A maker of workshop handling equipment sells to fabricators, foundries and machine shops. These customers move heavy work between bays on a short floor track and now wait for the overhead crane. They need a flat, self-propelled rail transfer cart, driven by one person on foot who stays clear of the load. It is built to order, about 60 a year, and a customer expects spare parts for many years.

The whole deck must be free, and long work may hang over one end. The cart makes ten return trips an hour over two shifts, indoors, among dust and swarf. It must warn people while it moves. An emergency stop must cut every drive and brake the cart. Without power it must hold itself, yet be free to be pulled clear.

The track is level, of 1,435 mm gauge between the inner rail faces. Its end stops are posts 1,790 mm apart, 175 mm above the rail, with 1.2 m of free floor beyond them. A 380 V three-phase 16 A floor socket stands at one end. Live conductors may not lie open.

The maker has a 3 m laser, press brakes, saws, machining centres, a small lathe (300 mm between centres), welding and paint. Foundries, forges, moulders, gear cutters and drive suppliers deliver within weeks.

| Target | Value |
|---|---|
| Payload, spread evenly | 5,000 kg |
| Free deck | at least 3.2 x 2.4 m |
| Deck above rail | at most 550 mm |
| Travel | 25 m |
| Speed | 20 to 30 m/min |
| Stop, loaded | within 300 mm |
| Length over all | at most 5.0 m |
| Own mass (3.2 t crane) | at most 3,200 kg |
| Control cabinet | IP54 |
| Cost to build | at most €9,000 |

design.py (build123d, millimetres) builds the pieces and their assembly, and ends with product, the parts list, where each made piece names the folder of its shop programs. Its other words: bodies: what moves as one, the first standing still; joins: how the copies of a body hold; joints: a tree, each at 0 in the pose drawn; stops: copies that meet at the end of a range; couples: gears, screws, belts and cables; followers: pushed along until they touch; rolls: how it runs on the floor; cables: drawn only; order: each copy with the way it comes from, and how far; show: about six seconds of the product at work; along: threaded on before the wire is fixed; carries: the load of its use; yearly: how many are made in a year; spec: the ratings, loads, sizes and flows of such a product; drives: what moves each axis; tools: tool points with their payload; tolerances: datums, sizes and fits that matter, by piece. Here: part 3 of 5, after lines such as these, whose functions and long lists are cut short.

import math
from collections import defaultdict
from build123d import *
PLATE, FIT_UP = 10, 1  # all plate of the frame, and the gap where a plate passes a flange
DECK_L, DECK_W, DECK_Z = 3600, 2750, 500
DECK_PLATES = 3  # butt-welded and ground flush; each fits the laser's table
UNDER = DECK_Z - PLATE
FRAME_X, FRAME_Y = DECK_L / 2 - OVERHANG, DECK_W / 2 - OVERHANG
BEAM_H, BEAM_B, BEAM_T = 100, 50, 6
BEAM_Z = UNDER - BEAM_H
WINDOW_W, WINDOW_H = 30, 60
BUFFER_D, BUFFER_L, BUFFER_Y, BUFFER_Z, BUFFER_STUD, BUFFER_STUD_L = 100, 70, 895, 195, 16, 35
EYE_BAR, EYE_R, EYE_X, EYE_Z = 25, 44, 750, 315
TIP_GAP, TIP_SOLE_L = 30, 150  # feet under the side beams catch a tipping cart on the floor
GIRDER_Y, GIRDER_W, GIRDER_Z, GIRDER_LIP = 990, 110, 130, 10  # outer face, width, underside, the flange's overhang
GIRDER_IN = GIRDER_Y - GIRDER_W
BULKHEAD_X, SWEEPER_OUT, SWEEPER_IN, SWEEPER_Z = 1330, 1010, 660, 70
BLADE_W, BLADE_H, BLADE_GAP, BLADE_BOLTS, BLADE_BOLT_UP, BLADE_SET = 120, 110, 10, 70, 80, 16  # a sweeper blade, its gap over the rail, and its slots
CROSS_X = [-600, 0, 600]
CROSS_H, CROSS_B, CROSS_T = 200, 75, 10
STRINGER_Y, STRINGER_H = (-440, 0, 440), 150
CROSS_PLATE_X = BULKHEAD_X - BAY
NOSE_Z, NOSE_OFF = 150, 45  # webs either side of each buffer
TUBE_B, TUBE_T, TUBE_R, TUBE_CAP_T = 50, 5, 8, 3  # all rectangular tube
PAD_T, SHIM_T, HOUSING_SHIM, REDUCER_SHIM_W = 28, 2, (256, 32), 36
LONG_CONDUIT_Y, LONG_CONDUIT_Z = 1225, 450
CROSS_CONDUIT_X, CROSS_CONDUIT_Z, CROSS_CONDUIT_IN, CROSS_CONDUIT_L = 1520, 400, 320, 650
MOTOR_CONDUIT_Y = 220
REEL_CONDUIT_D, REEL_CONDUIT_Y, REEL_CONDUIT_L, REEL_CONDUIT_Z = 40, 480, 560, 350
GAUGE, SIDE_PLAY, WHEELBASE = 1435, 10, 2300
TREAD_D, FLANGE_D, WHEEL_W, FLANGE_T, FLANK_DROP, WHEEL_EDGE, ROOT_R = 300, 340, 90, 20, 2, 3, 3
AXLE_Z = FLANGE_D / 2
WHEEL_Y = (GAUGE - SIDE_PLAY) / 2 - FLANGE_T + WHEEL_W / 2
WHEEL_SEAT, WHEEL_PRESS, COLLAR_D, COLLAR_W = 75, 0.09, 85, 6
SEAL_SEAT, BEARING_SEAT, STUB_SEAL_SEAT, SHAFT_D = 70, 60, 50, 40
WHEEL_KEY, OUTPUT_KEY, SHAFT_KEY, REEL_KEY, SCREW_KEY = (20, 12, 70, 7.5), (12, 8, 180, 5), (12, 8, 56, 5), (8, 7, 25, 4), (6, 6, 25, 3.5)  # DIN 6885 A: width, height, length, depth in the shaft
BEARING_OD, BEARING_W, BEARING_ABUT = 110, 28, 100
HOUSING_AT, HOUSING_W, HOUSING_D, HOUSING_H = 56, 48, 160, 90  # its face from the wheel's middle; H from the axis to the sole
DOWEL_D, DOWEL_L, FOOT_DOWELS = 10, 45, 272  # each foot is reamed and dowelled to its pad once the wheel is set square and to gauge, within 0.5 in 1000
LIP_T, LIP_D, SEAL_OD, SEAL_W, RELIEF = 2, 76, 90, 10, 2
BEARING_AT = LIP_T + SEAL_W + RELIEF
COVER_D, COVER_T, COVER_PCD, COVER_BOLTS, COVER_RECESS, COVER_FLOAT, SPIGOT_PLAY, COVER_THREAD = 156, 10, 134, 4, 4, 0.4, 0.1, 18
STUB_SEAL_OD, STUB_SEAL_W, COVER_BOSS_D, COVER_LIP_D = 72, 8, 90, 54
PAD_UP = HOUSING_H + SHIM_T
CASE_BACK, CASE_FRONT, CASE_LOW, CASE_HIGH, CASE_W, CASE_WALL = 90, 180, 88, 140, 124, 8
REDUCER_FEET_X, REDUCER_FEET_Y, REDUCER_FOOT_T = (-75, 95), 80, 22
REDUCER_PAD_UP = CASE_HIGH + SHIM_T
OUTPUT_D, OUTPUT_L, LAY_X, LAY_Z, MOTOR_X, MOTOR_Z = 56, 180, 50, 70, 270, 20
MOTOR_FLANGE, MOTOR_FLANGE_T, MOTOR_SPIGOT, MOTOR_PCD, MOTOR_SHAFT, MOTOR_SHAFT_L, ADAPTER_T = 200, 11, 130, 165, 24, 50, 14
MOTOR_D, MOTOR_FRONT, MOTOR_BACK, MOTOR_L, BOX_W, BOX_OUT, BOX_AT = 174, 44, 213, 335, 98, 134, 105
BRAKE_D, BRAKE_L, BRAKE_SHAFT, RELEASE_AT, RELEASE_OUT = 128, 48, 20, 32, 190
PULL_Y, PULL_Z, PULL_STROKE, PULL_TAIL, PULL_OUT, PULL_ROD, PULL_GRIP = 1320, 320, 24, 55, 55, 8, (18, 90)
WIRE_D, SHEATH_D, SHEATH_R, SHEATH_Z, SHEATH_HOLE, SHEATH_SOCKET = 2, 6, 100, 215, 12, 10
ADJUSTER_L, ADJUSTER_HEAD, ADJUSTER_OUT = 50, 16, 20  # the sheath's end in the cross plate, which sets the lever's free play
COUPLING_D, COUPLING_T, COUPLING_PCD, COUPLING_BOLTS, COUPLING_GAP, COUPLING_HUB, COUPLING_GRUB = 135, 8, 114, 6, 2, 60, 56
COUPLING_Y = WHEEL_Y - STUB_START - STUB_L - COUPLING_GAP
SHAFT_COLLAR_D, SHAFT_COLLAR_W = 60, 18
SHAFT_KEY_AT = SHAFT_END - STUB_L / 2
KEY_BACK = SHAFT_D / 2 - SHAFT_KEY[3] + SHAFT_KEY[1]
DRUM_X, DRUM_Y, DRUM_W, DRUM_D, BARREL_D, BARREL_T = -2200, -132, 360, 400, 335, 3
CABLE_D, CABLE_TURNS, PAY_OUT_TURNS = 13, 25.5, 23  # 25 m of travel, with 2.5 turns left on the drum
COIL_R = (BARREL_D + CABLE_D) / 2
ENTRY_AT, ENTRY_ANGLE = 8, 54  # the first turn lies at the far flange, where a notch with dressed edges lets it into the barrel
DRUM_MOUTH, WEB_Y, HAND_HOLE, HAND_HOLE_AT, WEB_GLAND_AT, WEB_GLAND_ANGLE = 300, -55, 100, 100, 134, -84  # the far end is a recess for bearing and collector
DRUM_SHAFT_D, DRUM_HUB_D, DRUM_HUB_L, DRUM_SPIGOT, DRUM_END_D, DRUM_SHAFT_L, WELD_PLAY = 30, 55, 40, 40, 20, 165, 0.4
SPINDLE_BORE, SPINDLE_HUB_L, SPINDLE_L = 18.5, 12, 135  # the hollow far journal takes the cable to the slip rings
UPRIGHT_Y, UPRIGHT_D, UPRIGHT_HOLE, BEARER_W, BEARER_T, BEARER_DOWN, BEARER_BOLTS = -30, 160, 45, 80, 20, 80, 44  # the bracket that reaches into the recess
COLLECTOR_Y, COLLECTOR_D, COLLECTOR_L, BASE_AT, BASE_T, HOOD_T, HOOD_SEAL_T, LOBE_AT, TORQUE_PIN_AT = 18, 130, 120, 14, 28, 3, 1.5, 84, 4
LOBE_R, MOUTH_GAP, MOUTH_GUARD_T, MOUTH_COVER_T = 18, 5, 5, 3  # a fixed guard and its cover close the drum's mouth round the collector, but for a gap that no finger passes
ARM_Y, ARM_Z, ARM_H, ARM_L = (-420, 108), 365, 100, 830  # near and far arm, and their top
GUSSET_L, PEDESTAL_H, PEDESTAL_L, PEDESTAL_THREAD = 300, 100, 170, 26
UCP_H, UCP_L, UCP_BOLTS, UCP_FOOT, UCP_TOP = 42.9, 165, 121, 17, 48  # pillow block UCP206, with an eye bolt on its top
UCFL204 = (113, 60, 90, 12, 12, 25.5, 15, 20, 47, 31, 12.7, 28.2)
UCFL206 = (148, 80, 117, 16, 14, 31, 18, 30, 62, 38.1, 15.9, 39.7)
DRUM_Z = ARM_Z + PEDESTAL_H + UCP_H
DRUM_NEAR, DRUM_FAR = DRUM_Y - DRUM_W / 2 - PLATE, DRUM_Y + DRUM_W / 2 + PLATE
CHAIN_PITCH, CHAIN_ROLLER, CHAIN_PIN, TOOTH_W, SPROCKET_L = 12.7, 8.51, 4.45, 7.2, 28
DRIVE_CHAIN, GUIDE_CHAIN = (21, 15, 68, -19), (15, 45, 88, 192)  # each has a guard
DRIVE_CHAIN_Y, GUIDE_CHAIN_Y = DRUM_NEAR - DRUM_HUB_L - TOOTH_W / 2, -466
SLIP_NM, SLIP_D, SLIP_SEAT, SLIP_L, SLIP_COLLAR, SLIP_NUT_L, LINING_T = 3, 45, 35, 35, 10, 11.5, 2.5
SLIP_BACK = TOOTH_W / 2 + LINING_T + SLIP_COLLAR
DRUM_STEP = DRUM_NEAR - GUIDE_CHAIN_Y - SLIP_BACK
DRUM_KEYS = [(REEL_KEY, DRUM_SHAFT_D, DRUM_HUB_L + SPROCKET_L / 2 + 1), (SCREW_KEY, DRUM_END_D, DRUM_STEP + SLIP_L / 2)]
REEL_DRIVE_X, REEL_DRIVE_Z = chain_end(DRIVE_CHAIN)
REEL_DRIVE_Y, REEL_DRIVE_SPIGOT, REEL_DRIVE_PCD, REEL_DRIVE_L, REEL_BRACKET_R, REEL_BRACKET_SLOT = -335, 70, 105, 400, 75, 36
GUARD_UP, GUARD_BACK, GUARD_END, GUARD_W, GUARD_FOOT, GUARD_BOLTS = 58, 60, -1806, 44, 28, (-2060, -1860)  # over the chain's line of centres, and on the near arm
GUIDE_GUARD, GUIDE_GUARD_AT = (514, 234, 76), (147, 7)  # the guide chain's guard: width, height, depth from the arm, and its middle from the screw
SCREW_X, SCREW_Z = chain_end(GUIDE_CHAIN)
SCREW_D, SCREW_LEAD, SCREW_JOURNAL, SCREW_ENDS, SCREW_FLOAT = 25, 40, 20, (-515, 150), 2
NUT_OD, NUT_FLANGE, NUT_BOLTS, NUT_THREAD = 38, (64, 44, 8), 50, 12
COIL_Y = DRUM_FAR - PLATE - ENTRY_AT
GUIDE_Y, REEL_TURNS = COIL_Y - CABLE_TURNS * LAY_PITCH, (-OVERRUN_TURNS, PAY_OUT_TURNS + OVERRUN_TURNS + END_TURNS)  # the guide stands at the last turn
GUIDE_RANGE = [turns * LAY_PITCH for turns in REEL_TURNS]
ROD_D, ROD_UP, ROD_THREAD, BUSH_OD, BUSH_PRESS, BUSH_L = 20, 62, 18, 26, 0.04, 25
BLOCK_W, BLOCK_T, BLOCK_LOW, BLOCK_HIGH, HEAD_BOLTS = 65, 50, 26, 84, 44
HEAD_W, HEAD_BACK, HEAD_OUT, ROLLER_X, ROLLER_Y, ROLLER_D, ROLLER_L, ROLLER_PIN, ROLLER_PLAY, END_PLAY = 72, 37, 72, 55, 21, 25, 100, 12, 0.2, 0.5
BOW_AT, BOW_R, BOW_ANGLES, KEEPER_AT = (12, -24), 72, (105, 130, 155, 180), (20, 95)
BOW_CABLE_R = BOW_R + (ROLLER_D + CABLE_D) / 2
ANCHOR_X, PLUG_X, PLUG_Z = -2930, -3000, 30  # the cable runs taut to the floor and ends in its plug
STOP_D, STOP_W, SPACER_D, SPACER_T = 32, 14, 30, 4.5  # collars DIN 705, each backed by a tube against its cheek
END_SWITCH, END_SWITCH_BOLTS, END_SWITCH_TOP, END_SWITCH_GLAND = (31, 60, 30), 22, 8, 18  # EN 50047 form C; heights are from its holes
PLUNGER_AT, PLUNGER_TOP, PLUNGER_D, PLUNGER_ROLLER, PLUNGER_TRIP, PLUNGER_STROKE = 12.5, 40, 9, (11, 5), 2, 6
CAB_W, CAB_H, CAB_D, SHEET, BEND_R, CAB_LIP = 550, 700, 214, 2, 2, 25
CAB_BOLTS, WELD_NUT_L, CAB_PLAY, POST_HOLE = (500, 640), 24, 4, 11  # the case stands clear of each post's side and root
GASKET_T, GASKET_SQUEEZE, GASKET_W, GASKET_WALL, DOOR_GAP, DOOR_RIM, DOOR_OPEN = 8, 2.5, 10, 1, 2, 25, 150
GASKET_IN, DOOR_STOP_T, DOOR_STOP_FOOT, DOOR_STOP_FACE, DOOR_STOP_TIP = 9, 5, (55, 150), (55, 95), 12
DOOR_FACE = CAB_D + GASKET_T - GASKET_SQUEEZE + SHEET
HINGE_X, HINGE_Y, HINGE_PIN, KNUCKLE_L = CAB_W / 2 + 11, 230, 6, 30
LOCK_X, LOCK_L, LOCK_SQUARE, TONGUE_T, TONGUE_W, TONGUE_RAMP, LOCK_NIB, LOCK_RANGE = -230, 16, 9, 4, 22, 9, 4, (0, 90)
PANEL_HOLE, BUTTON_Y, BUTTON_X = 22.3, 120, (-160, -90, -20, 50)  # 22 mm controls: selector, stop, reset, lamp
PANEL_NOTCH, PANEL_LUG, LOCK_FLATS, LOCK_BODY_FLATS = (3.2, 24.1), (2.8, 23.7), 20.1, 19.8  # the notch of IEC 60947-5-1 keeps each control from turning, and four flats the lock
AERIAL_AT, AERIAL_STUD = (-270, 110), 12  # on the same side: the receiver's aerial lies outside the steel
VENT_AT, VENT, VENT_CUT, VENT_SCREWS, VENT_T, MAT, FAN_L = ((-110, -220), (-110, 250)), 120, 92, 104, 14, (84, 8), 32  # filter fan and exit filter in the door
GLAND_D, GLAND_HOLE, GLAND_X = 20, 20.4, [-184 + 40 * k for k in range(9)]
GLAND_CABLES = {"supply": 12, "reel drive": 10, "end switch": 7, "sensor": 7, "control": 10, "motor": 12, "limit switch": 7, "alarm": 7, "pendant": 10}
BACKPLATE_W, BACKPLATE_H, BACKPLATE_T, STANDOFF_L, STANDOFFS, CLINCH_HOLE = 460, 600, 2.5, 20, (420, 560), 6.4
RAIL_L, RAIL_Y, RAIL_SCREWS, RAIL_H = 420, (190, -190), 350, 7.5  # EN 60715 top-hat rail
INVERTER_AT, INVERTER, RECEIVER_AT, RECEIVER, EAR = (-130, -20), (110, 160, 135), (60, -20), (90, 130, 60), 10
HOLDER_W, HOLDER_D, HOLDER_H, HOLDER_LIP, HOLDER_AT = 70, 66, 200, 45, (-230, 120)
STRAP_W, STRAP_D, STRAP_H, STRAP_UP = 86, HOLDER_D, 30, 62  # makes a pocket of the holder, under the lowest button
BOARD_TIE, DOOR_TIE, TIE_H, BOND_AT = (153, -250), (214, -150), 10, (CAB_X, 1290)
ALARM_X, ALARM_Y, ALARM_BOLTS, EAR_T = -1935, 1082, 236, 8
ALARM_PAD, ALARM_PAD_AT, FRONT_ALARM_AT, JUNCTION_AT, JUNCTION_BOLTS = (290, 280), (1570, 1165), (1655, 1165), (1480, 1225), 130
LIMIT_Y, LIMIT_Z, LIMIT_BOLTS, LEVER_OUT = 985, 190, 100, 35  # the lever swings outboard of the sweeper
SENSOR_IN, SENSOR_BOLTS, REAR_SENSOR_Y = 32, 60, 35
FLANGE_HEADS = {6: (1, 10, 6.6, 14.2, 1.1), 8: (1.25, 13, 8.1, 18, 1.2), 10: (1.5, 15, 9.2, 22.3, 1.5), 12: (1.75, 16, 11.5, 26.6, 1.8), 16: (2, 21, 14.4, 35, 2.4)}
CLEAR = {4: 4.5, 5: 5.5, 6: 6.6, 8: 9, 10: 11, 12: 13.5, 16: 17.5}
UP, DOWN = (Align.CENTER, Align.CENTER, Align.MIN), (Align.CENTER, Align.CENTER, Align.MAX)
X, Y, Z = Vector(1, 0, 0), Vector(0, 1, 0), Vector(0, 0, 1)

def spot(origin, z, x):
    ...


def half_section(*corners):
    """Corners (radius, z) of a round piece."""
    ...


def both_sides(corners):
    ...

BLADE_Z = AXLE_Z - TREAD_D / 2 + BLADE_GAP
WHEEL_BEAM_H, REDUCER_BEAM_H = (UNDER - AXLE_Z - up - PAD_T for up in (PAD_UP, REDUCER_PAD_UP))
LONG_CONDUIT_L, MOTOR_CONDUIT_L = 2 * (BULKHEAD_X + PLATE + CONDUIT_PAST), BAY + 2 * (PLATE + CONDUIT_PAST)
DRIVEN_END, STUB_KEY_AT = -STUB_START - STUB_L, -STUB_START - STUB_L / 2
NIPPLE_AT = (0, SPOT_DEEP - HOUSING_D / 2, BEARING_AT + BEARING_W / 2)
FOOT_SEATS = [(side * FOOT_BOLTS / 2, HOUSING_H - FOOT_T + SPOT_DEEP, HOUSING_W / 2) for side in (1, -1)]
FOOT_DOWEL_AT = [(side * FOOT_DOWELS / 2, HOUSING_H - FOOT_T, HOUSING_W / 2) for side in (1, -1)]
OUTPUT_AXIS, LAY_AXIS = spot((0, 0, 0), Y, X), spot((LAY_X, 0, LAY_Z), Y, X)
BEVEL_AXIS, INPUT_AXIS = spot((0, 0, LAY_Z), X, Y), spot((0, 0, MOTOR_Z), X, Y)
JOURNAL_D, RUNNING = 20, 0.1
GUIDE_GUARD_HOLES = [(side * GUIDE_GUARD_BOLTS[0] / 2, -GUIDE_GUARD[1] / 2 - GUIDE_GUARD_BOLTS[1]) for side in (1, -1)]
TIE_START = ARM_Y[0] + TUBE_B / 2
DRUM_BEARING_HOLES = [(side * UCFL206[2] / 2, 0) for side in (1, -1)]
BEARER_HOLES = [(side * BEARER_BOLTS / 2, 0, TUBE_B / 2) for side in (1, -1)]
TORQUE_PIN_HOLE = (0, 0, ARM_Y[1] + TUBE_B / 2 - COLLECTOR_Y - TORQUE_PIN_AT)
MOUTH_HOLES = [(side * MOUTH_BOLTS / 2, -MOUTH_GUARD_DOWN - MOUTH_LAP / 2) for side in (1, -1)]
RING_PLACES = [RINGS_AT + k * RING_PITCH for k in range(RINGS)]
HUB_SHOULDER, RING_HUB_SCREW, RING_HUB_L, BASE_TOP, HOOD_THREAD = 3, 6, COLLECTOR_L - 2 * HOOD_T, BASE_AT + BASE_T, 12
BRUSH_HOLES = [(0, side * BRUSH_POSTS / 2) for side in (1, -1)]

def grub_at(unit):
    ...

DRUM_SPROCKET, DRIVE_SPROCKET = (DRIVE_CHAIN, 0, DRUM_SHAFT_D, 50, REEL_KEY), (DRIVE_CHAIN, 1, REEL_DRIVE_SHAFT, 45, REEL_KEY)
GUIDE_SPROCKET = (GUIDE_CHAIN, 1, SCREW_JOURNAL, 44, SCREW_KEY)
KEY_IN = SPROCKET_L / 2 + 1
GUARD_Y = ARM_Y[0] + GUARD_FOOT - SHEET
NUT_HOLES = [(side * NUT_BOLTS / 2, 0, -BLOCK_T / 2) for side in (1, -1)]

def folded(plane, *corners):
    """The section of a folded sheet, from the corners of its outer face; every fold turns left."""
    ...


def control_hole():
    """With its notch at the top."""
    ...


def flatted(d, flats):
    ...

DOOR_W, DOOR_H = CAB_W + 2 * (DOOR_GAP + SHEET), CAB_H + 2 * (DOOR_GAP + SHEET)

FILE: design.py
VENT_HOLES = [(u * VENT_SCREWS / 2, v * VENT_SCREWS / 2) for u in (-1, 1) for v in (-1, 1)]
DOOR_CORNER = BEND_R + SHEET + 1  # the rims end this far from the corners


def door_openings():
    with BuildSketch() as openings:
        with Locations((LOCK_X, 0)):
            add(flatted(PANEL_HOLE, LOCK_FLATS))
        with Locations(*[(x, BUTTON_Y) for x in BUTTON_X]):
            add(control_hole())
        with Locations(*VENT_AT):
            Rectangle(VENT_CUT, VENT_CUT)
            with Locations(*VENT_HOLES):
                Circle(CLEAR[5] / 2)
    return openings.sketch


def make_door():
    """The outer face is z = 0, and the rims stand toward -z."""
    with BuildPart() as door:
        for plane, half, length in ((Plane.XZ, DOOR_W / 2, DOOR_H), (Plane.YZ, DOOR_H / 2, DOOR_W)):
            extrude(folded(plane, (half, -DOOR_RIM), (half, 0), (-half, 0), (-half, -DOOR_RIM)), amount=length / 2 - DOOR_CORNER, both=True)
        extrude(door_openings(), amount=SHEET, dir=-Z, mode=Mode.SUBTRACT)
    return door.part


def make_door_gasket():
    """A hollow D section with its back on z = 0, as it is before the door squeezes it."""
    r, wide, high = GASKET_W / 2, CAB_W - 2 * GASKET_IN - GASKET_W, CAB_H - 2 * GASKET_IN - GASKET_W
    with BuildSketch() as run:
        RectangleRounded(wide, high, 2 * GASKET_W)
    with BuildSketch(Plane.XZ.shift_origin((wide / 2, 0, 0))) as section:
        with BuildLine():
            Polyline((-r, GASKET_T - r), (-r, 0), (r, 0), (r, GASKET_T - r))
            ThreePointArc((r, GASKET_T - r), (0, GASKET_T), (-r, GASKET_T - r))
        make_face()
        offset(amount=-GASKET_WALL, mode=Mode.SUBTRACT)
    with BuildPart() as gasket:
        sweep(section.sketch, path=run.sketch.wire())
    return gasket.part


def make_door_stop():
    """Stands on the case's side, as the cabinet's x and z; the open door's face lands on it beside a rim."""
    lie, face = (way.rotate(Axis.Z, -DOOR_OPEN) for way in (-X, Y))
    near, far = (Vector(HINGE_X, DOOR_FACE - DOOR_RIM) + face * DOOR_RIM + lie * s for s in DOOR_STOP_FACE)
    with BuildPart() as plate:
        with BuildSketch() as outline:
            Polygon((CAB_W / 2, DOOR_STOP_FOOT[1]), (CAB_W / 2, DOOR_STOP_FOOT[0]), *[(p.X, p.Y) for p in (far + face * DOOR_STOP_TIP, far, near)], align=None)
            fillet(outline.vertices().sort_by(Axis.X)[-2:], DOOR_STOP_T)
        extrude(amount=DOOR_STOP_T)
    return plate.part


INVERTER_HOLES = [(INVERTER_AT[0], INVERTER_AT[1] + side * (INVERTER[1] / 2 + EAR)) for side in (1, -1)]
RECEIVER_HOLES = [(RECEIVER_AT[0], RECEIVER_AT[1] + side * (RECEIVER[1] / 2 + EAR)) for side in (1, -1)]
RAIL_HOLES = [(side * RAIL_SCREWS / 2, y) for y in RAIL_Y for side in (1, -1)]
CLINCH_HOLES = INVERTER_HOLES + RECEIVER_HOLES + RAIL_HOLES


def make_backplate():
    with BuildPart() as plate:
        with BuildSketch():
            RectangleRounded(BACKPLATE_W, BACKPLATE_H, 5)
            with GridLocations(*STANDOFFS, 2, 2):
                Circle(CLEAR[8] / 2, mode=Mode.SUBTRACT)
        extrude(amount=BACKPLATE_T)
        with Locations(*CLINCH_HOLES):
            Hole(CLINCH_HOLE / 2)
    return plate.part


def make_pendant_holder():
    with BuildPart() as holder:
        extrude(folded(Plane.XY, (0, HOLDER_H), (0, 0), (HOLDER_D, 0), (HOLDER_D, HOLDER_LIP)), amount=HOLDER_W / 2, both=True)
    return holder.part


def make_pendant_strap():
    half = STRAP_W / 2
    with BuildPart() as strap:
        extrude(folded(Plane.XY, (0, -half), (STRAP_D, -half), (STRAP_D, half), (0, half)), amount=STRAP_H / 2, both=True)
    return strap.part


def make_hinge_fixed_half():
    """About the pin, z up; x and -y as the cabinet's x and z."""
    with BuildPart() as half:
        Cylinder(6, KNUCKLE_L, align=DOWN)
        with Locations((CAB_W / 2 - HINGE_X, 2, -2)):
            Box(9, 7, 26, align=(Align.MIN, Align.MIN, Align.MAX))
        Hole(HINGE_PIN / 2)
    return half.part


def make_hinge_door_half():
    reach = HINGE_X - DOOR_W / 2
    with BuildPart() as half:
        with BuildSketch():
            Circle(6)
            Polygon((0, 0), (-reach, 0), (-reach, -12), align=None)
        extrude(amount=KNUCKLE_L)
        Hole((HINGE_PIN + RUNNING) / 2)
    return half.part


def make_hinge_pin():
    with BuildPart() as pin:
        revolve(shank(HINGE_PIN, 2 * KNUCKLE_L), axis=Axis.Z)
        Cylinder(5, 2, align=UP)
    return pin.part


def make_lock_body():
    with BuildPart() as body:
        extrude(flatted(22, LOCK_BODY_FLATS), amount=LOCK_L, dir=-Z)
        Cone(14, 13, 4, align=UP)
        Hole(7.05)
        with BuildSketch():  # the handle's nib has a quarter turn in this pocket
            with Locations((-LOCK_NIB / 2, -LOCK_NIB / 2)):
                Rectangle(14, 14, align=Align.MIN)
            Circle(9.5, mode=Mode.INTERSECT)
        extrude(amount=4, mode=Mode.SUBTRACT)
    return body.part


def make_lock_handle():
    with BuildPart() as handle:
        revolve(half_section((0, -LOCK_L - END_PLAY), (7, -LOCK_L - END_PLAY), (7, 4), (10, 4), (10, 7), (0, 7)), axis=Axis.Z)
        with Locations((0, 0, END_PLAY)):
            Box(9, LOCK_NIB, 4, align=(Align.MIN, Align.CENTER, Align.MIN))
        with Locations((0, 0, 7)):
            Box(5, 32, 14, align=UP)
            Cylinder(7, 14, align=UP)
        with Locations((0, 0, 21)):  # keyway of its cylinder
            Box(1.5, 7, 12, align=DOWN, mode=Mode.SUBTRACT)
        with Locations((0, 0, -LOCK_L - END_PLAY)):
            Box(LOCK_SQUARE, LOCK_SQUARE, TONGUE_T - END_PLAY, align=DOWN)
        with Locations((0, 0, -LOCK_L - TONGUE_T)):
            Cylinder(6 / 2, 18, align=UP, mode=Mode.SUBTRACT)
    return handle.part


def make_lock_tongue():
    seat, catch = -LOCK_L - END_PLAY, CAB_D - SHEET - DOOR_FACE
    with BuildPart() as tongue:
        with BuildSketch(Plane.XZ):
            Polygon((10, seat - TONGUE_T), (10, seat), (-16, seat), (-16, catch), (-38, catch), (-38, catch - TONGUE_T), (-16 - TONGUE_T, catch - TONGUE_T), (-16 - TONGUE_T, seat - TONGUE_T), align=None)
        extrude(amount=TONGUE_W / 2, both=True)
        with BuildSketch(Plane.YZ.offset(-16 - TONGUE_T)):  # ramps draw the door onto its gasket
            Polygon((TONGUE_W / 2 - TONGUE_RAMP, catch), (TONGUE_W / 2, catch - GASKET_SQUEEZE - END_PLAY), (TONGUE_W / 2, catch), align=None)
            mirror(about=Plane.YZ)
        extrude(amount=-TONGUE_W, mode=Mode.SUBTRACT)
        Box(LOCK_SQUARE + RUNNING, LOCK_SQUARE + RUNNING, 2 * LOCK_L, align=DOWN, mode=Mode.SUBTRACT)
    return tongue.part


def make_panel_nut(d, flats):
    with BuildPart() as nut:
        with BuildSketch():
            RegularPolygon(flats / 2, 6, major_radius=False)
            Circle(d / 2, mode=Mode.SUBTRACT)
        extrude(amount=-5)
    return nut.part


def panel_control(*head):
    with BuildPart() as control:
        revolve(half_section((0, -13), (11, -13), (11, 0), (14.75, 0), *head), axis=Axis.Z)
        Box(PANEL_LUG[0], PANEL_LUG[1] - PANEL_HOLE / 2, 0.9 * SHEET, align=(Align.CENTER, Align.MIN, Align.MAX))
    return control.part


def make_stop_button():
    return panel_control((14.75, 11), (9, 11), (9, 20), (20, 20), (20, 29), (17, 36), (10, 39), (0, 39))


def make_selector_switch():
    with BuildPart() as switch:
        add(panel_control((14.75, 9), (10, 11), (10, 20), (0, 20)))
        with Locations((0, 0, 20)):  # its key
            Box(2, 20, 20, align=UP)
    return switch.part


def make_reset_button():
    return panel_control((14.75, 9), (12.5, 11), (11.2, 11), (11.2, 13), (0, 13))


def make_supply_lamp():
    return panel_control((14.75, 3), (13.5, 3), (13.5, 9), (10, 12), (0, 12))


def make_main_switch_knob():
    with BuildPart() as knob:
        add(panel_control((24, 0), (24, 5), (15, 5), (15, 9), (0, 9)))
        with Locations((0, 0, 9)):
            Box(36, 8, 16, align=UP)
    return knob.part


def make_contact_block(w, h, d):
    """With the ring nut that holds its control in the panel."""
    with BuildPart() as block:
        Cylinder(14.5, 12, align=DOWN)
        with Locations((0, 0, -12)):
            Box(w, h, d - 12, align=DOWN)
        Cylinder(11, 12, align=DOWN, mode=Mode.SUBTRACT)
    return block.part


def make_grille():
    with BuildPart() as grille:
        with BuildSketch():
            RectangleRounded(VENT, VENT, 6)
        extrude(amount=VENT_T)
        Box(MAT[0], MAT[0], MAT[1] + 2, align=UP, mode=Mode.SUBTRACT)
        with GridLocations(0, 11, 1, 7):
            Box(MAT[0] - 8, 7, VENT_T, align=UP, mode=Mode.SUBTRACT)
        with Locations(*VENT_HOLES):
            Cylinder(5 / 2, VENT_T - 2, align=UP, mode=Mode.SUBTRACT)
    return grille.part


def make_filter_mat():
    with BuildPart() as mat:
        Box(MAT[0], MAT[0], MAT[1], align=UP)
    return mat.part


def make_cabinet_fan():
    # frame, hub and struts, without the blades
    with BuildPart() as fan:
        with BuildSketch():
            Rectangle(VENT_CUT - 1, VENT_CUT - 1)
            Circle(MAT[0] / 2, mode=Mode.SUBTRACT)
            Circle(18)
            with PolarLocations(30, 4, 45):
                Rectangle(28, 4)
        extrude(amount=-FAN_L)
    return fan.part


def make_aerial():
    with BuildPart() as aerial:
        revolve(half_section((0, -12), (AERIAL_STUD / 2, -12), (AERIAL_STUD / 2, 0), (23, 0), (23, 10), (18, 15), (0, 15)), axis=Axis.Z)
    return aerial.part


def make_clinch_nut():
    with BuildPart() as nut:
        revolve(half_section((2.5, -0.9), (CLINCH_HOLE / 2, -0.9), (CLINCH_HOLE / 2, 0), (4.35, 0), (4.35, 2), (2.5, 2)), axis=Axis.Z)
    return nut.part


def make_gland(cable_d):
    """As tightened on its cable."""
    with BuildPart() as gland:
        revolve(half_section((6.7, -9), (GLAND_D / 2 - 0.7, -9), (GLAND_D / 2, -8.3), (GLAND_D / 2, 0), (11.5, 0), (11.5, 21), (8, 27), (cable_d / 2, 27), (cable_d / 2, 19), (6.7, 14)), axis=Axis.Z)
        with BuildSketch(Plane.XY, Plane.XY.offset(10)):
            RegularPolygon(12, 6, major_radius=False)
            Circle(GLAND_D / 2, mode=Mode.SUBTRACT)
        extrude(amount=7)
    return gland.part


def make_weld_nut():
    """Closed at its far end, so that no water comes in along the bolt."""
    with BuildPart() as boss:
        Cylinder(8, WELD_NUT_L, align=UP)
        Cylinder(8 / 2, WELD_NUT_L - 3, align=UP, mode=Mode.SUBTRACT)
    return boss.part


def make_standoff():
    with BuildPart() as post:
        Cylinder(6, STANDOFF_L, align=UP)
        with Locations((0, 0, STANDOFF_L)):
            Hole(6 / 2, 17)
    return post.part


def make_cable_tie():
    with BuildPart() as tie:
        Box(20, 20, 3, align=UP)
        Box(15, 5, TIE_H + 5, align=UP)
        with Locations((0, 0, TIE_H)):
            Box(12, 5, 7, mode=Mode.SUBTRACT)
    return tie.part


def make_earth_stud():
    with BuildPart() as stud:
        Cylinder(4, 1, align=UP)
        Cylinder(6 / 2, 16, align=UP)
    return stud.part


def make_earth_lug():
    with BuildPart() as lug:
        with BuildSketch():
            Circle(7)
            Rectangle(7, 24, align=(Align.CENTER, Align.MIN))
            Circle(4.2, mode=Mode.SUBTRACT)
        extrude(amount=2)
        with Locations(spot((0, 14, 3.5), Y, X)):
            Cylinder(3, 10, align=UP)
    return lug.part


def make_mounting_rail():
    with BuildPart() as rail:
        with BuildSketch(Plane.YZ):
            Polygon(*both_sides([(13.5, 0), (13.5, RAIL_H - 1), (17.5, RAIL_H - 1), (17.5, RAIL_H), (12.5, RAIL_H), (12.5, 1)]), align=None)
        extrude(amount=RAIL_L / 2, both=True)
        with GridLocations(RAIL_SCREWS, 0, 2, 1):
            Hole(2.75)
    return rail.part


# Switchgear on the rails: width, height, depth from the backplate, poles
BREAKER, SUPPLY, REEL_BREAKER, CONTACTOR, RELAY, TERMINALS = (54, 84, 75, 3), (55, 110, 105, 4), (45, 84, 82, 3), (45, 84, 88, 4), (18, 84, 66, 1), (360, 50, 50, 36)
SAFETY_RELAY, PHASE_RELAY, SUPPLY_TERMINALS, VARISTOR, VARISTOR_X = (22.5, 100, 115, 3), (18, 84, 66, 2), (40, 50, 58, 4), (8, 50, 50, 1), 205


def make_rail_unit(w, h, d, poles):
    shoulder = d - 14
    with BuildPart() as unit:
        with BuildSketch(Plane.YZ):
            Polygon(*both_sides([(17.55, RAIL_H), (17.55, RAIL_H - 1.05), (16.9, RAIL_H - 1.05), (17.55, 4), (h / 2, 4), (h / 2, shoulder), (h / 4, shoulder), (h / 4, d)]), align=None)
        extrude(amount=w / 2, both=True)
        with Locations((0, 0, shoulder)):  # terminal screws
            with GridLocations(w / poles, 0.75 * h, poles, 2):
                Hole(3, 5)
    return unit.part


def make_eared_case(w, h, d):
    with BuildPart() as case:
        Box(w, h, d, align=UP)
        fillet(case.edges().filter_by(Axis.Z), 6)
        Box(w / 2, h + 4 * EAR, 2, align=UP)
        with GridLocations(0, h + 2 * EAR, 1, 2):
            Hole(2.75)
        with Locations((0, h / 5, d)):  # keypad
            Box(0.6 * w, 0.4 * h, 4, align=UP)
    return case.part


def make_pendant():
    with BuildPart() as pendant:
        with Locations((HOLDER_D / 2, 0, 0)):
            Box(HOLDER_D - 2 * (SHEET + BEND_R), 230, 66, align=(Align.CENTER, Align.MIN, Align.CENTER))
        fillet(pendant.edges().filter_by(Axis.Y), 10)
        with Locations(*[spot((HOLDER_D - SHEET - BEND_R, 92 + 36 * k, 0), X, Y) for k in range(4)]):
            Cylinder(13, 7, align=UP)
        with Locations(spot((HOLDER_D / 2, 230, 0), Y, X)):
            Cone(16, 8, 30, align=UP)
    return pendant.part

def make_remote_case():
    with BuildPart() as case:
        Box(132, 58, 38, align=(Align.MIN, Align.CENTER, Align.MIN))
        fillet(case.edges().filter_by(Axis.X), 10)
        with Locations((66, 0, 38)):
            with GridLocations(36, 24, 3, 2):
                Cylinder(9, 4, align=UP)
        with Locations(spot((132, 0, 22), X, Y)):  # stop button
            Cylinder(8, 14, align=UP)
            with Locations((0, 0, 14)):
                Cylinder(15, 14, align=UP)
    return case.part


def make_remote_grip():
    with BuildPart() as grip:
        Box(56, 52, 26, align=(Align.MAX, Align.CENTER, Align.MIN))
        fillet(grip.edges().filter_by(Axis.X), 8)
    return grip.part


ALARM_LENS_X, ALARM_HORN_X, ALARM_BACK = 65, -45, 35


def make_alarm_body():
    with BuildPart() as body:
        with BuildSketch():
            RectangleRounded(ALARM_BOLTS + 20, 84, 10)
            with GridLocations(ALARM_BOLTS, 0, 2, 1):
                Circle(CLEAR[6] / 2, mode=Mode.SUBTRACT)
        extrude(amount=EAR_T)
        with BuildSketch(Plane.XZ):
            with Locations((ALARM_HORN_X, 80)):
                RectangleRounded(120, 150, 30)
        extrude(amount=ALARM_BACK, both=True)
        with Locations(spot((ALARM_HORN_X, -ALARM_BACK, 80), -Y, X)):
            Cone(42, 56, 32, align=UP)
            Cone(30, 52, 32, align=UP, mode=Mode.SUBTRACT)
            Cone(18, 8, 26, align=UP)
        with Locations((ALARM_HORN_X - 30, 0, 150), (ALARM_HORN_X + 20, 0, 150)):  # tone and volume
            Cylinder(12, 18, align=UP)
        with Locations((ALARM_LENS_X, 0, 0)):
            Cylinder(42, 20, align=UP)
        with Locations((ALARM_LENS_X, 0, 84)):  # the band between the two lenses
            Cylinder(42, 40, align=UP)
            Box(60, 30, 40, align=(Align.MAX, Align.CENTER, Align.MIN))
    return body.part


def make_alarm_lens():
    with BuildPart() as lens:
        revolve(half_section((0, 0), *[(r, z + 12 * k) for k in range(4) for r, z in ((41, 0), (39, 6))], (41, 48), (36, 60), (24, 64), (0, 64)), axis=Axis.Z)
    return lens.part


def eared(w, apart):
    with BuildSketch() as base:
        RectangleRounded(w, apart + 20, 5)
        with GridLocations(0, apart, 1, 2):
            Circle(CLEAR[6] / 2, mode=Mode.SUBTRACT)
    return base.sketch


def make_junction_box():
    with BuildPart() as box:
        extrude(eared(40, JUNCTION_BOLTS), amount=EAR_T)
        Box(100, 100, 55, align=UP)
    return box.part


def make_limit_switch():
    with BuildPart() as switch:
        extrude(eared(40, LIMIT_BOLTS), amount=EAR_T)
        Box(40, LIMIT_BOLTS - 24, 44, align=UP)
        with Locations((0, 14, 44)):
            Cylinder(10, 12, align=UP)
    return switch.part


def make_limit_lever():
    with BuildPart() as lever:
        with Locations(spot((-20, -22, 28), -X, Y)):
            Cylinder(6, LEVER_OUT - 20, align=UP)
        with BuildSketch(Plane.YZ.offset(-LEVER_OUT)):
            with Locations((-60, 28)):
                SlotCenterToCenter(76, 14)
        extrude(amount=-5)
        with Locations(spot((-LEVER_OUT - 5, -98, 28), -X, Y)):
            Cylinder(10, 8, align=UP)
    return lever.part


PLUNGER, PLUNGER_COLLAR = spot((0, END_SWITCH_TOP, PLUNGER_AT), Y, X), (12, 3)


def make_cable_end_switch():
    """Its back is z = 0; the plunger's collar has its stroke inside."""
    with BuildPart() as switch:
        with Locations((0, END_SWITCH_TOP, 0)):
            Box(*END_SWITCH, align=(Align.CENTER, Align.MAX, Align.MIN))
        with Locations(PLUNGER):
            Box(2 * PLUNGER_AT, 2 * PLUNGER_AT, 12, align=UP)
            Cylinder((PLUNGER_D + RUNNING) / 2, 12, align=UP, mode=Mode.SUBTRACT)
            with Locations((0, 0, PLUNGER_COLLAR[1])):
                Cylinder((PLUNGER_COLLAR[0] + 1) / 2, PLUNGER_COLLAR[1] + PLUNGER_STROKE, align=DOWN, mode=Mode.SUBTRACT)
            with Locations((0, 0, -END_SWITCH[1])):
                Cylinder(9, END_SWITCH_GLAND, align=DOWN)
        with GridLocations(END_SWITCH_BOLTS, 0, 2, 1):
            Hole(CLEAR[4] / 2)
    return switch.part


def make_end_switch_plunger():
    axle = PLUNGER_TOP - PLUNGER_ROLLER[0] / 2
    with BuildPart() as plunger:
        with Locations(PLUNGER):
            Cylinder(PLUNGER_D / 2, axle - END_SWITCH_TOP, align=UP)
            Cylinder(PLUNGER_COLLAR[0] / 2, PLUNGER_COLLAR[1], align=UP)
        with Locations((0, axle, PLUNGER_AT)):
            Cylinder(PLUNGER_ROLLER[0] / 2, PLUNGER_ROLLER[1])
    return plunger.part


def make_obstacle_sensor():
    with BuildPart() as sensor:
        extrude(eared(28, SENSOR_BOLTS), amount=-EAR_T)
        with Locations((SENSOR_IN - 1, 0, 0)):
            Box(54, WINDOW_W - 1, WINDOW_H - 1, align=(Align.MAX, Align.CENTER, Align.MAX))
    return sensor.part


# ---------------------------------------------------------------- Fasteners

def flange_head(d, high):
    _, flats, _, flange, edge = FLANGE_HEADS[d]
    with BuildPart() as head:
        with BuildSketch():
            RegularPolygon(flats / 2, 6, major_radius=False)
        extrude(amount=high)
        revolve(half_section((0, 0), (flange / 2, 0), (flange / 2, edge), (0.48 * flats, edge + 0.22 * (flange - flats)), (0, edge + 0.22 * (flange - flats))), axis=Axis.Z)
    return head.part


def shank(d, length):
    return half_section((0, 0), (d / 2, 0), (d / 2, 0.6 - length), (d / 2 - 0.6, -length), (0, -length))


def make_flange_bolt(d, length):
    with BuildPart() as bolt:
        add(flange_head(d, FLANGE_HEADS[d][2]))
        revolve(shank(d, length), axis=Axis.Z)
    return bolt.part


def make_flange_nut(d):
    with BuildPart() as nut:
        add(flange_head(d, d))
        Hole(d / 2)
    return nut.part


def make_set_screw(length):
    with BuildPart() as screw:
        revolve(shank(6, length), axis=Axis.Z)
        with BuildSketch():
            RegularPolygon(1.5, 6, major_radius=False)
        extrude(amount=-2.9, mode=Mode.SUBTRACT)
    return screw.part


def make_cap_screw(length):
    with BuildPart() as screw:
        revolve(shank(4, length), axis=Axis.Z)
        revolve(half_section((0, 0), (3.5, 0), (3.5, 3.6), (3.15, 4), (0, 4)), axis=Axis.Z)
        with BuildSketch(Plane.XY.offset(4)):
            RegularPolygon(1.5, 6, major_radius=False)
        extrude(amount=-2.2, mode=Mode.SUBTRACT)
    return screw.part


def make_pan_screw(length):
    with BuildPart() as screw:
        revolve(shank(5, length), axis=Axis.Z)
        revolve(half_section((0, 0), (4.75, 0), (4.75, 1.7), (2.85, 3.7), (0, 3.7)), axis=Axis.Z)
        with Locations((0, 0, 3.7)):
            with PolarLocations(0, 2, angular_range=180):
                Box(4.6, 1, 2, align=DOWN, mode=Mode.SUBTRACT)
    return screw.part


# ---------------------------------------------------------------- Where the copies stand

PLACES = defaultdict(list)


def place(piece, *spots):
    """Notes where copies of a piece stand, and gives their names."""
    first = len(PLACES[piece]) + 1
    PLACES[piece] += spots
    return [f"{piece}-{first + k}" for k in range(len(spots))]


def place_of(name):
    piece, number = name.rsplit("-", 1)
    return PLACES[piece][int(number) - 1]


def copies(piece, shape):
    return [at * shape for at in PLACES[piece]]


def turned(*spots):
    """Those places, and the same with the cart turned end for end."""
    return [*spots, *[Rot(0, 0, 180) * at for at in spots]]


def across(x):
    return spot((x, 0, 0), X, Y)


def along(x, y, z):
    return spot((x, y, z), -Y, X)


def both_ends(tube, length):
    return [end for at in PLACES[tube] for end in (at * FLIP, at * Pos(0, 0, length))]


def circle(pcd, count, z, start=0):
    return [Rot(0, 0, start + 360 * k / count) * Pos(pcd / 2, 0, z) for k in range(count)]


def key_seat(key, shaft_d, at):
    return spot((shaft_d / 2 - key[3], 0, at), X, Z)


def set_screw_seat(shaft_d, length, at):
    return spot((0, shaft_d / 2 + length, at), Y, X)


FLIP = Rot(0, 180, 0)
SIDES = (-1, 1)
GIRDER_MID = GIRDER_Y - GIRDER_W / 2

deck = place("Deck plate", *[Pos(k * DECK_L / DECK_PLATES, 0, UNDER) for k in (-1, 0, 1)])
side_beams = place("Side beam", *turned(spot((0, -FRAME_Y, BEAM_Z + BEAM_H / 2), X, -Z)))
end_beams = place("End beam", *turned(spot((FRAME_X, 0, BEAM_Z + BEAM_H / 2), Y, -Z)))
skirts = place("Front skirt", across(FRAME_X - PLATE)) + place("Rear skirt", Rot(0, 0, 180) * across(FRAME_X - PLATE))
webs = place("Girder web", *turned(along(0, PLATE - GIRDER_Y, GIRDER_Z + PLATE), along(0, -GIRDER_IN, GIRDER_Z + PLATE)))
bottom_flanges = place("Girder bottom flange", *turned(Pos(0, -GIRDER_MID, GIRDER_Z)))
top_flanges = place("Girder top flange", *turned(Pos(0, -GIRDER_MID, UNDER - PLATE)))
diaphragms = place("Girder diaphragm", *turned(*[across(x - PLATE / 2) * Pos(-GIRDER_MID, (GIRDER_Z + UNDER) / 2) for x in CROSS_X]))
cross_members = place("Cross member", *[spot((x - CROSS_B / 2, 0, UNDER - CROSS_H / 2), Y, Z) for x in CROSS_X])
stringers = [place("Deck stringer", *[along(x - CROSS_B / 2, y + PLATE / 2, UNDER) for y in STRINGER_Y]) for x in CROSS_X[:-1]]
cross_plates = place("Cross plate", *turned(across(CROSS_PLATE_X - PLATE)))
bulkheads = place("Bulkhead", *turned(across(BULKHEAD_X)))
ribs = place("Outrigger rib", *turned(*[Rot(0, 0, 180) * across(x - PLATE / 2) for x in (PLATE / 2 - CROSS_PLATE_X, *CROSS_X, CROSS_PLATE_X - PLATE / 2)]))
nose_webs = place("Nose web", *turned(*[along(0, side * BUFFER_Y + off * NOSE_OFF + PLATE / 2, 0) for side in SIDES for off in SIDES]))
reel_webs = place("Nose web", *[Rot(0, 0, 180) * along(0, PLATE / 2 - y, 0) for y in ARM_Y])
EYES = turned(*[Pos(side * EYE_X, BEAM_B + EYE_BAR / 2 - FRAME_Y, UNDER) for side in SIDES])
eyes = place("Lifting eye", *EYES)
eye_gussets = place("Eye gusset", *[at * spot((leg * EYE_R - PLATE / 2, EYE_BAR / 2, 0), X, Y) for at in EYES for leg in SIDES])
TIP_FEET = turned(*[Pos(side * (BULKHEAD_X + PLATE / 2), BEAM_B / 2 - FRAME_Y, TIP_GAP) for side in SIDES])
tip_soles, tip_posts = place("Tip sole", *TIP_FEET), place("Tip post", *[at * Pos(0, 0, PLATE) for at in TIP_FEET])
BLADES = turned(*[across(BULKHEAD_X + PLATE) * Pos(side * WHEEL_Y, BLADE_Z) for side in SIDES])
blades = place("Sweeper blade", *BLADES)
blade_bolts = place("Bolt M12x25", *[at * Pos(side * BLADE_BOLTS / 2, BLADE_BOLT_UP, PLATE) for at in BLADES for side in SIDES])
long_conduit = place("Long conduit", spot((-LONG_CONDUIT_L / 2, LONG_CONDUIT_Y, LONG_CONDUIT_Z), X, Y))
cross_conduits = place("Cross conduit", *[spot((end * CROSS_CONDUIT_X, side * CROSS_CONDUIT_IN, CROSS_CONDUIT_Z), side * Y, X) for end, side in ((1, -1), (1, 1), (-1, 1))])
motor_conduit = place("Motor conduit", spot((-WHEELBASE / 2 - MOTOR_CONDUIT_L / 2, MOTOR_CONDUIT_Y, CROSS_CONDUIT_Z), X, Y))
reel_conduit = place("Reel conduit", spot((-FRAME_X - REEL_CONDUIT_D / 2, REEL_CONDUIT_Y, REEL_CONDUIT_Z), Y, X))
conduit_bushes = place("Conduit bush", *both_ends("Long conduit", LONG_CONDUIT_L), *both_ends("Cross conduit", CROSS_CONDUIT_L), *both_ends("Motor conduit", MOTOR_CONDUIT_L))
conduit_bushes += place("Reel conduit bush", *both_ends("Reel conduit", REEL_CONDUIT_L))
alarm_pad = place("Alarm pad", Pos(*ALARM_PAD_AT, UNDER - PLATE))
BUFFERS = turned(*[spot((FRAME_X, side * BUFFER_Y, BUFFER_Z), X, Y) for side in SIDES])
buffers = place("Buffer", *BUFFERS)  # the track's end stops stand beside the rails, and the reel passes between them
buffer_nuts = place("Nut M16", *[at * FLIP * Pos(0, 0, PLATE) for at in BUFFERS])

# Wheel units, z outward and y up: the two driven ones at the reel end, then the idle ones
UNITS = [spot((end * WHEELBASE / 2, side * WHEEL_Y, AXLE_Z), side * Y, -side * X) for end in SIDES for side in SIDES]
HOUSINGS = [unit * turn * Pos(0, 0, HOUSING_AT) for unit in UNITS for turn in (Location(), FLIP)]
wheel_beams = place("Wheel beam", *[at * spot((0, PAD_UP + PAD_T + WHEEL_BEAM_H / 2, HOUSING_W / 2), X, -Y) for at in HOUSINGS])
bearing_pads = place("Bearing pad", *[at * spot((0, PAD_UP + PAD_T / 2, HOUSING_W / 2), X, -Y) for at in HOUSINGS])
housing_shims = place("Housing shim", *[at * spot((0, HOUSING_H, HOUSING_W / 2), Y, X) for at in HOUSINGS])
wheels = place("Wheel", *[unit * Pos(0, 0, -WHEEL_W / 2) for unit in UNITS])
axles = place("Driven axle", *UNITS[:2]) + place("Idle axle", *UNITS[2:])
wheel_keys = place("Wheel key", *[unit * key_seat(WHEEL_KEY, WHEEL_SEAT, 0) for unit in UNITS])
housings = place("Bearing housing", *HOUSINGS)
seals = place("Axle seal", *[at * Pos(0, 0, LIP_T + SEAL_W) * FLIP for at in HOUSINGS])  # each lip points out, so that spent grease lifts it and leaves; it goes onto the axle over a fitting cone
inner_rings = place("Wheel bearing inner ring", *[at * Pos(0, 0, BEARING_AT) for at in HOUSINGS])
outer_rings = place("Wheel bearing outer ring", *[at * Pos(0, 0, BEARING_AT) for at in HOUSINGS])
circlips = place("Circlip", *[at * Pos(0, 0, BEARING_AT + BEARING_W) for at in HOUSINGS])
covers = [place("Seal cover" if k in (1, 3) else "Blind cover", at * Pos(0, 0, HOUSING_W))[0] for k, at in enumerate(HOUSINGS)]
stub_seals = place("Stub seal", *[HOUSINGS[k] * Pos(0, 0, HOUSING_W + COVER_RECESS + STUB_SEAL_W) * FLIP for k in (1, 3)])
cover_bolts = [place("Bolt M8x25", *[at * hole for hole in circle(COVER_PCD, COVER_BOLTS, HOUSING_W + COVER_T, 45)]) for at in HOUSINGS]
nipples = place("Grease nipple", *[at * spot(NIPPLE_AT, -Y, X) for at in HOUSINGS])
foot_bolts = place("Bolt M16x50", *[at * spot(seat, -Y, X) for at in HOUSINGS for seat in FOOT_SEATS])
foot_dowels = place("Dowel", *[at * spot(seat, -Y, X) for at in HOUSINGS for seat in FOOT_DOWEL_AT])

# Travel drive
REDUCER = Pos(-WHEELBASE / 2, 0, AXLE_Z)
MOTOR = REDUCER * spot((MOTOR_X, 0, MOTOR_Z), -X, Y)
SHAFT = REDUCER * OUTPUT_AXIS
FLANGES = [REDUCER * spot((0, side * COUPLING_Y, 0), -side * Y, X) for side in SIDES]
reducer_beams = place("Reducer beam", *[REDUCER * spot((0, side * REDUCER_FEET_Y, REDUCER_PAD_UP + PAD_T + REDUCER_BEAM_H / 2), X, -Z) for side in SIDES])
reducer_pads = place("Reducer pad", *[REDUCER * spot((0, side * REDUCER_FEET_Y, REDUCER_PAD_UP + PAD_T / 2), X, -Z) for side in SIDES])
reducer_shims = place("Reducer shim", *[REDUCER * spot((sum(REDUCER_FEET_X) / 2, side * REDUCER_FEET_Y, CASE_HIGH), Z, -side * X) for side in SIDES])
reducer = (place("Reducer case", REDUCER) + place("Reducer cover", REDUCER * spot((-CASE_BACK, 0, (CASE_HIGH - CASE_LOW) / 2), -X, Y))
           + place("Reducer output", REDUCER * OUTPUT_AXIS) + place("Reducer lay shaft", REDUCER * LAY_AXIS)
           + place("Reducer bevel shaft", REDUCER * BEVEL_AXIS) + place("Reducer input", REDUCER * INPUT_AXIS))
motor = [place(piece, MOTOR)[0] for piece in ("Travel motor housing", "Travel motor rotor", "Travel motor cowl")]
BRAKE = MOTOR * Pos(0, 0, -MOTOR_BACK) * Rot(180, 0, 0)
brake = [place(piece, BRAKE)[0] for piece in ("Brake coil", "Brake disc", "Brake release lever")]
PULL, ABUTMENT = spot((-FRAME_X, PULL_Y, PULL_Z), -X, Y), spot((-CROSS_PLATE_X, -RELEASE_OUT, SHEATH_Z), -X, Y)
release_pull = place("Release pull", PULL) + place("Release handle", PULL)
adjuster, adjuster_nuts = place("Cable adjuster", ABUTMENT * Pos(0, 0, ADJUSTER_OUT)), place("Nut M8", ABUTMENT, ABUTMENT * FLIP * Pos(0, 0, PLATE))
sheath_webs = [reel_webs[1], *nose_webs[4:6]]
sheath_bushes = place("Sheath bush", place_of(bulkheads[1]) * Pos(RELEASE_OUT, SHEATH_Z, PLATE), *[place_of(web) * Pos(CROSS_CONDUIT_X, PULL_Z, PLATE) for web in sheath_webs])
motor_bolts = place("Bolt M10x40", *[MOTOR * hole for hole in circle(MOTOR_PCD, 4, ADAPTER_T, 45)])
motor_nuts = place("Nut M10", *[MOTOR * hole * FLIP for hole in circle(MOTOR_PCD, 4, -MOTOR_FLANGE_T, 45)])
reducer_bolts = place("Bolt M12x40", *[REDUCER * Pos(x, side * REDUCER_FEET_Y, CASE_HIGH - REDUCER_FOOT_T) * FLIP for x in REDUCER_FEET_X for side in SIDES])
drive_shaft, output_key = place("Drive shaft", SHAFT), place("Output key", SHAFT * key_seat(OUTPUT_KEY, SHAFT_D, 0))
shaft_keys = place("Shaft key", *[SHAFT * key_seat(SHAFT_KEY, SHAFT_D, side * SHAFT_KEY_AT) for side in SIDES])
stub_keys = place("Shaft key", *[unit * key_seat(SHAFT_KEY, SHAFT_D, STUB_KEY_AT) for unit in UNITS[:2]])
axle_couplings = place("Coupling half", *[unit * Pos(0, 0, DRIVEN_END - COUPLING_GAP) for unit in UNITS[:2]])
shaft_couplings = place("Coupling half", *FLANGES)
coupling_grubs = place("Set screw M6x10", *[at * set_screw_seat(SHAFT_D, 10, COUPLING_GRUB) for at in PLACES["Coupling half"]])
key_grubs = place("Set screw M6x6", *[at * spot((KEY_BACK + 6, 0, COUPLING_GRUB), X, Y) for at in PLACES["Coupling half"]])
shaft_collars = place("Shaft collar", *[REDUCER * spot((0, side * (OUTPUT_L + SHAFT_COLLAR_W) / 2, 0), side * Y, X) for side in SIDES])
collar_grubs = place("Set screw M6x10", *[at * set_screw_seat(SHAFT_D, 10, 0) for at in PLACES["Shaft collar"]])
coupling_bolts = [place("Bolt M8x25", *[at * hole for hole in circle(COUPLING_PCD, COUPLING_BOLTS, COUPLING_T)]) for at in FLANGES]
coupling_nuts = [place("Nut M8", *[at * hole * FLIP for hole in circle(COUPLING_PCD, COUPLING_BOLTS, -COUPLING_T)]) for at in FLANGES]

# Reel: z runs toward the near side, y is up
NEAR, FAR = along(DRUM_X, DRUM_NEAR, DRUM_Z), along(DRUM_X, DRUM_FAR, DRUM_Z)
PILLOW, UPRIGHT, COLLECTOR = along(DRUM_X, ARM_Y[0], DRUM_Z), *(along(DRUM_X, y, DRUM_Z) * FLIP for y in (UPRIGHT_Y, COLLECTOR_Y))
BEARER = along(DRUM_X, ARM_Y[1] + TUBE_B / 2, DRUM_Z - BEARER_DOWN - BEARER_T / 2)
BOW = along(SCREW_X + BOW_AT[0], GUIDE_Y, SCREW_Z + BLOCK_HIGH + PLATE + BOW_AT[1])
TO_BOW = BOW.position - Vector(DRUM_X, GUIDE_Y, DRUM_Z)
LEAVE_ANGLE = math.degrees(math.atan2(TO_BOW.Z, TO_BOW.X) % math.tau - math.acos((COIL_R - BOW_CABLE_R) / TO_BOW.length))  # where the cable leaves the drum and meets the bow
COIL = along(DRUM_X, COIL_Y, DRUM_Z) * Rot(0, 0, LEAVE_ANGLE - 360 * CABLE_TURNS)
WEB = COIL * Pos(0, 0, COIL_Y - WEB_Y) * Rot(0, 0, WEB_GLAND_ANGLE)
REEL_DRIVE, GUIDE = along(REEL_DRIVE_X, REEL_DRIVE_Y, REEL_DRIVE_Z), along(SCREW_X, GUIDE_Y, SCREW_Z)
SCREW, HEAD = along(SCREW_X, 0, SCREW_Z), Pos(SCREW_X, GUIDE_Y, SCREW_Z + BLOCK_HIGH)
CHEEKS = [along(SCREW_X, ARM_Y[0] - PLATE / 2, SCREW_Z), along(SCREW_X, ARM_Y[1] + PLATE / 2, SCREW_Z) * FLIP]  # their outer faces
SPROCKETS = {"Drum sprocket": (DRUM_SPROCKET, along(DRUM_X, DRIVE_CHAIN_Y, DRUM_Z)), "Drive sprocket": (DRIVE_SPROCKET, along(REEL_DRIVE_X, DRIVE_CHAIN_Y, REEL_DRIVE_Z)),
             "Guide sprocket": (GUIDE_SPROCKET, along(SCREW_X, GUIDE_CHAIN_Y, SCREW_Z))}
STOPS = [GUIDE * Pos(0, ROD_UP, z) * Rot(0, 0, 90) for z in (-end - side * (BLOCK_T + STOP_W) / 2 for side, end in zip(SIDES, GUIDE_RANGE))]
ARMS = [spot((-FRAME_X, y, ARM_Z - ARM_H / 2), -X, Z) for y in ARM_Y]
reel_arms = place("Near reel arm", ARMS[0]) + place("Reel arm", ARMS[1])
arm_caps = place("Arm cap", *[at * Pos(0, 0, ARM_L) for at in ARMS])
arm_tie = place("Arm tie", spot((SCREW_X, TIE_START, ARM_Z - ARM_H / 2), Y, Z))
gussets = place("Arm gusset", *[along(-FRAME_X, y + PLATE / 2, ARM_Z - ARM_H) for y in ARM_Y])
pedestals = place("Drum pedestal", spot((DRUM_X, ARM_Y[0], ARM_Z + PEDESTAL_H / 2), X, Z)) + place("Spindle post", Pos(DRUM_X, ARM_Y[1], ARM_Z))
drive_bracket = place("Reel drive bracket", REEL_DRIVE)
cheeks = place("Guide cheek", *[at * Pos(0, 0, -PLATE) for at in CHEEKS])
barrel = place("Drum barrel", COIL * Pos(0, 0, -ENTRY_AT) * Rot(0, 0, 2 - ENTRY_ANGLE / 2 - 90))
drum_flanges = place("Drive flange", NEAR * Pos(0, 0, -PLATE)) + place("Open flange", FAR)
drum_shaft = place("Drum shaft", NEAR)
drum_web, spindle = place("Drum web", WEB), place("Spindle", WEB * FLIP)
drum_glands = place(f"Cable gland {CABLE_D}", WEB * Pos(WEB_GLAND_AT, 0) * FLIP, WEB * FLIP * Pos(0, 0, SPINDLE_L))
coil = place("Wound cable", COIL)
plug = place("Supply plug", spot((PLUG_X, GUIDE_Y, PLUG_Z), -X, Y))
spindle_bush = place("Spindle bush", WEB * Pos(0, 0, PLATE))
upright, bearer = place("Bearing upright", UPRIGHT * Pos(0, 0, -PLATE)), place("Bearing bearer", BEARER)
drum_bearing = place("Drum bearing housing", UPRIGHT) + [place(f"Drum bearing {ring} ring", UPRIGHT * Pos(0, 0, UCFL206[6]))[0] for ring in ("outer", "inner")]
drum_bearing_bolts = place("Bolt M12x25", *[UPRIGHT * Pos(*at, UCFL206[4]) for at in DRUM_BEARING_HOLES])
drum_bearing_grub = place("Set screw M6x6", UPRIGHT * set_screw_seat(DRUM_SHAFT_D, 6, UCFL206[6] + grub_at(UCFL206)))
ring_stack = place("Slip ring hub", COLLECTOR) + place("Slip ring", *[COLLECTOR * Pos(0, 0, z) for z in RING_PLACES])
brush_gear = place("Collector base", COLLECTOR) + place("Brush carrier", COLLECTOR) + place("Carbon brush", *[COLLECTOR * Pos(0, 0, z) * Rot(0, 0, turn) for z in RING_PLACES for turn in (0, 180)])
ring_grub = place("Set screw M6x10", COLLECTOR * set_screw_seat(DRUM_SHAFT_D, 10, RING_HUB_SCREW))
hood = place("Collector seal", COLLECTOR * Pos(0, 0, BASE_TOP)) + place("Collector hood", COLLECTOR)
hood_screws = place("Hood screw", *[COLLECTOR * Pos(*at, COLLECTOR_L) for at in BRUSH_HOLES])
LOBE = COLLECTOR * Pos(LOBE_AT, 0, BASE_TOP)
collector_gland = place(f"Cable gland {GLAND_CABLES['supply']}", LOBE)
torque_pin = place("Dowel", BEARER * spot(TORQUE_PIN_HOLE, Y, X) * Pos(0, 0, DOWEL_L - BEARER_T / 2))
MOUTH = FAR * FLIP
mouth_guard, mouth_cover = place("Mouth guard", MOUTH * Pos(0, 0, -MOUTH_GUARD_T)), place("Mouth cover", MOUTH)
mouth_bolts = place("Bolt M6x16", *[MOUTH * Pos(*at, MOUTH_COVER_T) for at in MOUTH_HOLES])
bearer_bolts = place("Bolt M12x40", *[BEARER * spot(at, Y, X) * Pos(0, 0, BEARER_T / 2) for at in BEARER_HOLES])
pillow = [place(f"Pillow block {part}", PILLOW)[0] for part in ("housing", "outer ring", "inner ring")]
pillow_grub = place("Set screw M6x6", PILLOW * set_screw_seat(DRUM_SHAFT_D, 6, grub_at(UCFL206)))
eye_bolt = place("Eye bolt", PILLOW * spot((0, UCP_TOP, 0), Y, X))
pillow_bolts = place("Bolt M12x40", *[PILLOW * spot((side * UCP_BOLTS / 2, UCP_FOOT - UCP_H, 0), Y, X) for side in SIDES])
reel_drive = place("Reel drive motor", REEL_DRIVE) + place("Reel drive shaft", REEL_DRIVE)
reel_drive_bolts = place("Bolt M8x25", *[REEL_DRIVE * hole for hole in circle(REEL_DRIVE_PCD, 4, PLATE, 45)])
sprockets = {piece: place("Screw key" if size[4] is SCREW_KEY else "Reel key", at * key_seat(size[4], size[2], KEY_IN - TOOTH_W / 2)) + place(piece, at)
             + place("Set screw M6x10", at * set_screw_seat(size[2], 10, SPROCKET_L / 2)) for piece, (size, at) in SPROCKETS.items()}
SLIP_HUB = NEAR * Pos(0, 0, DRUM_STEP)
slip_hub = (place("Slip hub", SLIP_HUB) + place("Slip lining", *[SLIP_HUB * Pos(0, 0, z) for z in (SLIP_COLLAR, SLIP_BACK + TOOTH_W / 2)])
            + place("Guide pinion", SLIP_HUB * Pos(0, 0, SLIP_BACK)) + place("Slip hub nut", SLIP_HUB * Pos(0, 0, SLIP_BACK + TOOTH_W / 2 + LINING_T)))
slip_key, slip_grub = place("Screw key", NEAR * key_seat(*DRUM_KEYS[1])), place("Set screw M6x10", SLIP_HUB * set_screw_seat(DRUM_END_D, 10, SLIP_COLLAR / 2))
chains = place("Drive chain", along(DRUM_X, DRIVE_CHAIN_Y, DRUM_Z) * Rot(0, 0, DRIVE_CHAIN[3])) + place("Guide chain", along(DRUM_X, GUIDE_CHAIN_Y, DRUM_Z) * Rot(0, 0, GUIDE_CHAIN[3]))
guard = place("Chain guard", along(DRUM_X, GUARD_Y, ARM_Z))
guard_bolts = place("Bolt M6x16", *[Pos(x, ARM_Y[0], ARM_Z + SHEET) for x in GUARD_BOLTS])
GUIDE_COVER = along(SCREW_X + GUIDE_GUARD_AT[0], ARM_Y[0] - TUBE_B / 2 - GUIDE_GUARD[2], SCREW_Z + GUIDE_GUARD_AT[1])
guide_back, guide_guard = place("Guide chain back", along(SCREW_X, ARM_Y[0] - TUBE_B / 2, SCREW_Z)), place("Guide chain guard", GUIDE_COVER)
guide_guard_bolts = place("Bolt M6x16", *[GUIDE_COVER * Pos(*at, SHEET - GUIDE_GUARD[2]) for at in GUIDE_GUARD_HOLES])
lead_screw, lead_nut = place("Lead screw", SCREW), place("Lead nut", GUIDE)
nut_bolts = place("Bolt M6x16", *[GUIDE * Pos(*at) * FLIP * Pos(0, 0, NUT_FLANGE[2]) for at in NUT_HOLES])
screw_bearings = [place("Screw bearing housing", at) + [place(f"Screw bearing {ring} ring", at * Pos(0, 0, UCFL204[6]))[0] for ring in ("outer", "inner")] for at in CHEEKS]
screw_grubs = place("Set screw M6x6", *[at * set_screw_seat(SCREW_JOURNAL, 6, UCFL204[6] + grub_at(UCFL204)) for at in CHEEKS])
screw_bolts = [place("Bolt M10x35", *[at * hole for hole in circle(UCFL204[2], 2, UCFL204[4])]) for at in CHEEKS]
screw_nuts = [place("Nut M10", *[at * hole * FLIP for hole in circle(UCFL204[2], 2, -PLATE)]) for at in CHEEKS]
guide_rod = place("Guide rod", CHEEKS[1] * Pos(0, ROD_UP, -PLATE) * FLIP)
rod_bolts = place("Bolt M8x25", *[at * Pos(0, ROD_UP, 0) for at in CHEEKS])
guide_block, guide_head = place("Guide block", GUIDE), place("Guide head", HEAD)
guide_bushes = place("Guide bush", *[GUIDE * Pos(0, ROD_UP, z) for z in (0, -BUSH_L)])
